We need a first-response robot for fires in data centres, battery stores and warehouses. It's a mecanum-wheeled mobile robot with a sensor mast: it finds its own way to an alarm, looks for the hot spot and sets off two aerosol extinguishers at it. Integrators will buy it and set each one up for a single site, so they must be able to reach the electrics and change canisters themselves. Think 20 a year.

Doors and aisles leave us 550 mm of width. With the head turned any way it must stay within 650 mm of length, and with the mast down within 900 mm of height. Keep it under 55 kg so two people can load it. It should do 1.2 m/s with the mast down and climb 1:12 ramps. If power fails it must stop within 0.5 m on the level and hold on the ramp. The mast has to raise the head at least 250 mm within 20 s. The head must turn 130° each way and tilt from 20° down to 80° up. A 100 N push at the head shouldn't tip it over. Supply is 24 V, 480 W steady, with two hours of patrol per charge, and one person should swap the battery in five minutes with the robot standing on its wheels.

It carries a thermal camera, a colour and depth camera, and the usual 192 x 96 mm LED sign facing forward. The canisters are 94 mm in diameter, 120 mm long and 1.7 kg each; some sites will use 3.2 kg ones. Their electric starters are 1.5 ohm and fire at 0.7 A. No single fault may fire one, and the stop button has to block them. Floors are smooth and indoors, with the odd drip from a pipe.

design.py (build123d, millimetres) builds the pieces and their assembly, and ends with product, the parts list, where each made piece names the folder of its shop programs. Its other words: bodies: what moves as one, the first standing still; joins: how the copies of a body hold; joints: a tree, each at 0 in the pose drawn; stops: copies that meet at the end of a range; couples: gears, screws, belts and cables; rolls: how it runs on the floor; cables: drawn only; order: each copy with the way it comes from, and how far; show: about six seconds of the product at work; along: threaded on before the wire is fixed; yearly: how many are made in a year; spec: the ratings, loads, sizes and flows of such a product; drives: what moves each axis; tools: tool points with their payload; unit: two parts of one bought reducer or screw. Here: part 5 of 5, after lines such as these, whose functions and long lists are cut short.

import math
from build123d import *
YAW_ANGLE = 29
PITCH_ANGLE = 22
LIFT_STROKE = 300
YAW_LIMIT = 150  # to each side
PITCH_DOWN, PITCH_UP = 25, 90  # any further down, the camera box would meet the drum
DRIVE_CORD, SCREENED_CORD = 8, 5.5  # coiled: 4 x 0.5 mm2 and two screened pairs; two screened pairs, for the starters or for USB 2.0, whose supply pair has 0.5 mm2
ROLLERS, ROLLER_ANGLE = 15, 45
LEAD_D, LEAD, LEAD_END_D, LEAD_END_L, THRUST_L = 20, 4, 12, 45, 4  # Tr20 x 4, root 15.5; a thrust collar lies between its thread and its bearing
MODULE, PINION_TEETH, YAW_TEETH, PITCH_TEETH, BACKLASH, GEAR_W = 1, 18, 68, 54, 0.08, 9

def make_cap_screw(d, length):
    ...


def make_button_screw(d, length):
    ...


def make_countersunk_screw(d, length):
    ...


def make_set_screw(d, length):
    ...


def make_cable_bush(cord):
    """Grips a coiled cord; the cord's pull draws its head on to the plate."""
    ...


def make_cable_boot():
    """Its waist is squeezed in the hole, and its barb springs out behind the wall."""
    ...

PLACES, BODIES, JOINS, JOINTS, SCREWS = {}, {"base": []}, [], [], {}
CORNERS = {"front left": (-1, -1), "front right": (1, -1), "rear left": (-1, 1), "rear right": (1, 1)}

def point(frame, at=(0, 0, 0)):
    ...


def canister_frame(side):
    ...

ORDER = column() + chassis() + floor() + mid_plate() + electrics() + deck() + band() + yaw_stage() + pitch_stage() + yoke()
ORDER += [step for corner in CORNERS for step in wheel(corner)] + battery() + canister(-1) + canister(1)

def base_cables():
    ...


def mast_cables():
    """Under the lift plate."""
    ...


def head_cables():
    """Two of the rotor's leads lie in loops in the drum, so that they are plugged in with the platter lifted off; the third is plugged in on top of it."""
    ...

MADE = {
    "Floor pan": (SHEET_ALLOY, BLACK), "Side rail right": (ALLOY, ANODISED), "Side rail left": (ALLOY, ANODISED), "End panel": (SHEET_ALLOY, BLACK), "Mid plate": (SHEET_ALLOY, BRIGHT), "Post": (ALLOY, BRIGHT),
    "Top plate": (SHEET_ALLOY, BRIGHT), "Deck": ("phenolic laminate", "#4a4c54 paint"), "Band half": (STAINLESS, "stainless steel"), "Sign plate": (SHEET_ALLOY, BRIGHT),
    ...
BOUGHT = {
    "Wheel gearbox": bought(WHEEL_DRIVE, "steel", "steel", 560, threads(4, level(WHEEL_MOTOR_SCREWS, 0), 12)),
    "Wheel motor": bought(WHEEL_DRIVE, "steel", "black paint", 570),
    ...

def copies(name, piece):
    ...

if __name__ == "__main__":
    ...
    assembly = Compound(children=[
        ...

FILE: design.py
        *copies("Cable bush", make_cable_bush(DRIVE_CORD)),  # Cable bush
        *copies("Small cable bush", make_cable_bush(SCREENED_CORD)),  # Small cable bush
        *copies("Cable boot", make_cable_boot()),  # Cable boot
        *copies("Button screw M3x6", make_button_screw(3, 6)),  # Button screw M3x6
        *copies("Button screw M3x8", make_button_screw(3, 8)),  # Button screw M3x8
        *copies("Button screw M3x16", make_button_screw(3, 16)),  # Button screw M3x16
        *copies("Button screw M3x35", make_button_screw(3, 35)),  # Button screw M3x35
        *copies("Button screw M4x8", make_button_screw(4, 8)),  # Button screw M4x8
        *copies("Button screw M4x10", make_button_screw(4, 10)),  # Button screw M4x10
        *copies("Button screw M4x12", make_button_screw(4, 12)),  # Button screw M4x12
        *copies("Button screw M5x10", make_button_screw(5, 10)),  # Button screw M5x10
        *copies("Button screw M5x16", make_button_screw(5, 16)),  # Button screw M5x16
        *copies("Button screw M5x20", make_button_screw(5, 20)),  # Button screw M5x20
        *copies("Cap screw M3x12", make_cap_screw(3, 12)),  # Cap screw M3x12
        *copies("Cap screw M3x20", make_cap_screw(3, 20)),  # Cap screw M3x20
        *copies("Cap screw M4x16", make_cap_screw(4, 16)),  # Cap screw M4x16
        *copies("Cap screw M4x20", make_cap_screw(4, 20)),  # Cap screw M4x20
        *copies("Cap screw M4x35", make_cap_screw(4, 35)),  # Cap screw M4x35
        *copies("Cap screw M4x55", make_cap_screw(4, 55)),  # Cap screw M4x55
        *copies("Cap screw M5x20", make_cap_screw(5, 20)),  # Cap screw M5x20
        *copies("Cap screw M5x30", make_cap_screw(5, 30)),  # Cap screw M5x30
        *copies("Cap screw M5x55", make_cap_screw(5, 55)),  # Cap screw M5x55
        *copies("Cap screw M6x8", make_cap_screw(6, 8)),  # Cap screw M6x8
        *copies("Cap screw M6x16", make_cap_screw(6, 16)),  # Cap screw M6x16
        *copies("Cap screw M6x20", make_cap_screw(6, 20)),  # Cap screw M6x20
        *copies("Cap screw M6x35", make_cap_screw(6, 35)),  # Cap screw M6x35
        *copies("Countersunk screw M3x8", make_countersunk_screw(3, 8)),  # Countersunk screw M3x8
        *copies("Countersunk screw M3x12", make_countersunk_screw(3, 12)),  # Countersunk screw M3x12
        *copies("Countersunk screw M3x16", make_countersunk_screw(3, 16)),  # Countersunk screw M3x16
        *copies("Countersunk screw M4x12", make_countersunk_screw(4, 12)),  # Countersunk screw M4x12
        *copies("Countersunk screw M4x16", make_countersunk_screw(4, 16)),  # Countersunk screw M4x16
        *copies("Countersunk screw M4x40", make_countersunk_screw(4, 40)),  # Countersunk screw M4x40
        *copies("Countersunk screw M5x20", make_countersunk_screw(5, 20)),  # Countersunk screw M5x20
        *copies("Countersunk screw M6x25", make_countersunk_screw(6, 25)),  # Countersunk screw M6x25
        *copies("Set screw M3x4", make_set_screw(3, 4)),  # Set screw M3x4
        *copies("Set screw M3x5", make_set_screw(3, 5)),  # Set screw M3x5
        *copies("Set screw M4x5", make_set_screw(4, 5)),  # Set screw M4x5
    ])

product = {
    "name": "Fire first-response robot",
    "yearly": 20,
    "pieces": {**{name: {"folder": name.lower().replace(" ", "_"), "material": material, "finish": finish} for name, (material, finish) in MADE.items()}, **BOUGHT, **SCREWS},
    "bodies": BODIES,
    "joins": JOINS,
    "joints": JOINTS,
    "stops": [{"joint": "lift", "at": 0, "between": ["Lift plate-1", "Guide strip-1"]}, {"joint": "lift", "at": LIFT_STROKE, "between": ["Lead nut-1", "Stop washer-1"]},
              {"joint": "yaw", "at": YAW_LIMIT - YAW_ANGLE, "between": ["Dowel 4x12-5", "Dowel 4x12-2"]}, {"joint": "yaw", "at": -YAW_LIMIT - YAW_ANGLE, "between": ["Dowel 4x12-5", "Dowel 4x12-1"]},
              {"joint": "pitch", "at": -PITCH_DOWN - PITCH_ANGLE, "between": ["Dowel 4x20-1", "Cap screw M6x8-1"]}, {"joint": "pitch", "at": PITCH_UP - PITCH_ANGLE, "between": ["Dowel 4x20-1", "Cap screw M6x8-2"]}],
    "couples": [{"follows": "lead screw", "drive": "lift", "ratio": -360 / LEAD, "between": ["Lead screw-1", "Lead nut-1"], "unit": True},
                {"follows": "yaw pinion", "drive": "yaw", "ratio": -YAW_TEETH / PINION_TEETH, "between": ["Pinion-1", "Yaw gear-1"]},
                {"follows": "pitch pinion", "drive": "pitch", "ratio": -PITCH_TEETH / PINION_TEETH, "between": ["Pitch pinion-1", "Pitch gear-1"]}],
    "drives": [*[{"joint": corner + " wheel", "by": [f"Wheel gearbox-{k}", f"Wheel motor shaft-{k}"], "rated": 4.5, "peak": 8, "speed": 1050, "brake": True}
                 for k, corner in enumerate(CORNERS, 1)],  # without current each brake holds 2.7 N m at its wheel: a stop at 0.28 g, too gentle to tip the robot
               {"joint": "lift", "by": ["Lift gearbox-1", "Lift output-1"], "rated": 500, "peak": 800, "speed": 20, "brake": True},  # no brake is fitted: the screw locks itself
               {"joint": "yaw", "by": ["Yaw gearbox-1", "Yaw motor shaft-1"], "rated": 5, "peak": 10, "speed": 60},
               {"joint": "pitch", "by": ["Pitch gearbox-1", "Pitch motor shaft-1"], "rated": 5, "peak": 8, "speed": 50, "brake": True}],  # no brake is fitted: the worm locks itself
    # The canisters are the load. Each outlet is rated for what the heaviest generator of this kind, 3.2 kg, weighs more.
    "tools": [{"on": f"Canister outlet-{k}", "at": point(canister_frame(side)), "payload_kg": 1.5} for k, side in enumerate((-1, 1), 1)],
    "rolls": {"along": [0, -1, 0], "wheels": [[corner + " wheel", *[f"Roller tyre-{ROLLERS * k + n + 1}" for n in range(ROLLERS)]] for k, corner in enumerate(CORNERS)]},
    # Rails; a supply cable that is not a single red or black core has both poles
    #   24 V, 50 A, 6 mm2: battery, dock, 50 A fuse, isolator, terminal strip; the minus core goes straight to the strip. Every lead that leaves the strip has a fuse of its own there.
    #   Drive bus, 24 V, 44 A peak, 6 mm2: strip, contactor, strip. Each wheel driver (18 A peak) has 20 A on 2.5 mm2; the lift driver (5 A) and the head driver (2 A) have 7.5 A on 0.75 mm2.
    #     The stop button's first channel lies in the contactor's coil circuit.
    #   Brakes, 24 V, 0.8 A, 0.75 mm2: 5 A fuse, the contactor's auxiliary contact, the brake supply inputs of both wheel drivers. Rolling motors keep the drive bus alive, but cannot feed this rail,
    #     so the wheel brakes (0.2 A each) close at a stop, a blown fuse or a flat battery.
    #   12 V, 10 A, 1.5 mm2: 10 A fuse, converter, to computer (2.1 A) and control board (lamps 0.7 A, coil 0.25 A, starters 2 x 0.85 A).
    #   5 V, 10 A, 1.5 mm2: 5 A fuse on 0.75 mm2, converter, to the sign (2.4 A).
    #   Charge, 29 V, 4 A, 0.75 mm2: socket, diode, 5 A fuse, strip. The diode keeps the socket's contacts dead, and the isolator cuts this lead off too.
    #   Release, 12 V, 2 A: control board, the stop button's second channel, key switch; then for each starter a fuse, a switch of the computer's, 12 ohms, the arming relay, and behind the starter
    #     a switch of the board's own controller. Both must command it to give the starter its 0.85 A; disarmed, the relay shorts the starter and parts it from the supply.
    # Loads and inputs
    #   Left wheel motors (9 A peak), their brakes and encoders: wheel driver 1. Right ones: wheel driver 2. Each has one cable, and a grommet of its own.
    #   Lift motor (5 A) with Hall sensors, and both reed switches: motor driver 2. While the lift is off its lower reed switch, the wheel drivers keep to 4.5 N m and 0.3 m/s; with the mast down they speed up and slow down by 2 m/s2 at most.
    #   Yaw motor and pitch motor: motor driver 1, which limits each to 1 A to spare its gearbox; yaw and pitch encoder readers (one RS-485 bus): control board. They share the black coiled cord, and for the pitch 6 ways of the slip ring.
    #     The worm and the lead screw hold their loads; these axes have no brake, and there is no fan.
    #   Both starters: the board's release channels, by the red coiled cord, 6 screened ways of the slip ring, the splitter, and a loop behind the head; no other circuit shares a cable or plug with them.
    #   Depth and thermal camera: the hub in the camera box, the loop beside the yoke, the coupler, the slip ring's USB channel, the blue coiled cord, a USB 3 port of the computer (0.54 A with the hub).
    #   Both lidars and the sign: computer. Without the rear lidar's signal the wheel drivers refuse to reverse. Inertial unit and driver bus: control board.
    "cables": base_cables() + mast_cables() + head_cables(),
    "order": ORDER,
    "show": [{"move": {"roll": 400, "yaw": -70}, "seconds": 1.5},
             {"move": {"lift": 250, "yaw": 30, "pitch": 25}, "seconds": 1.5},
             {"move": {"yaw": -YAW_ANGLE, "pitch": -40}, "seconds": 1},
             {"light": True, "seconds": 0.5},
             {"move": {"lift": 0, "yaw": 0, "pitch": 0}, "seconds": 1.5},
             {"move": {"roll": 0}, "seconds": 1}],
    "spec": {"grams": 45000, "volts": 24, "watts": 480},
}
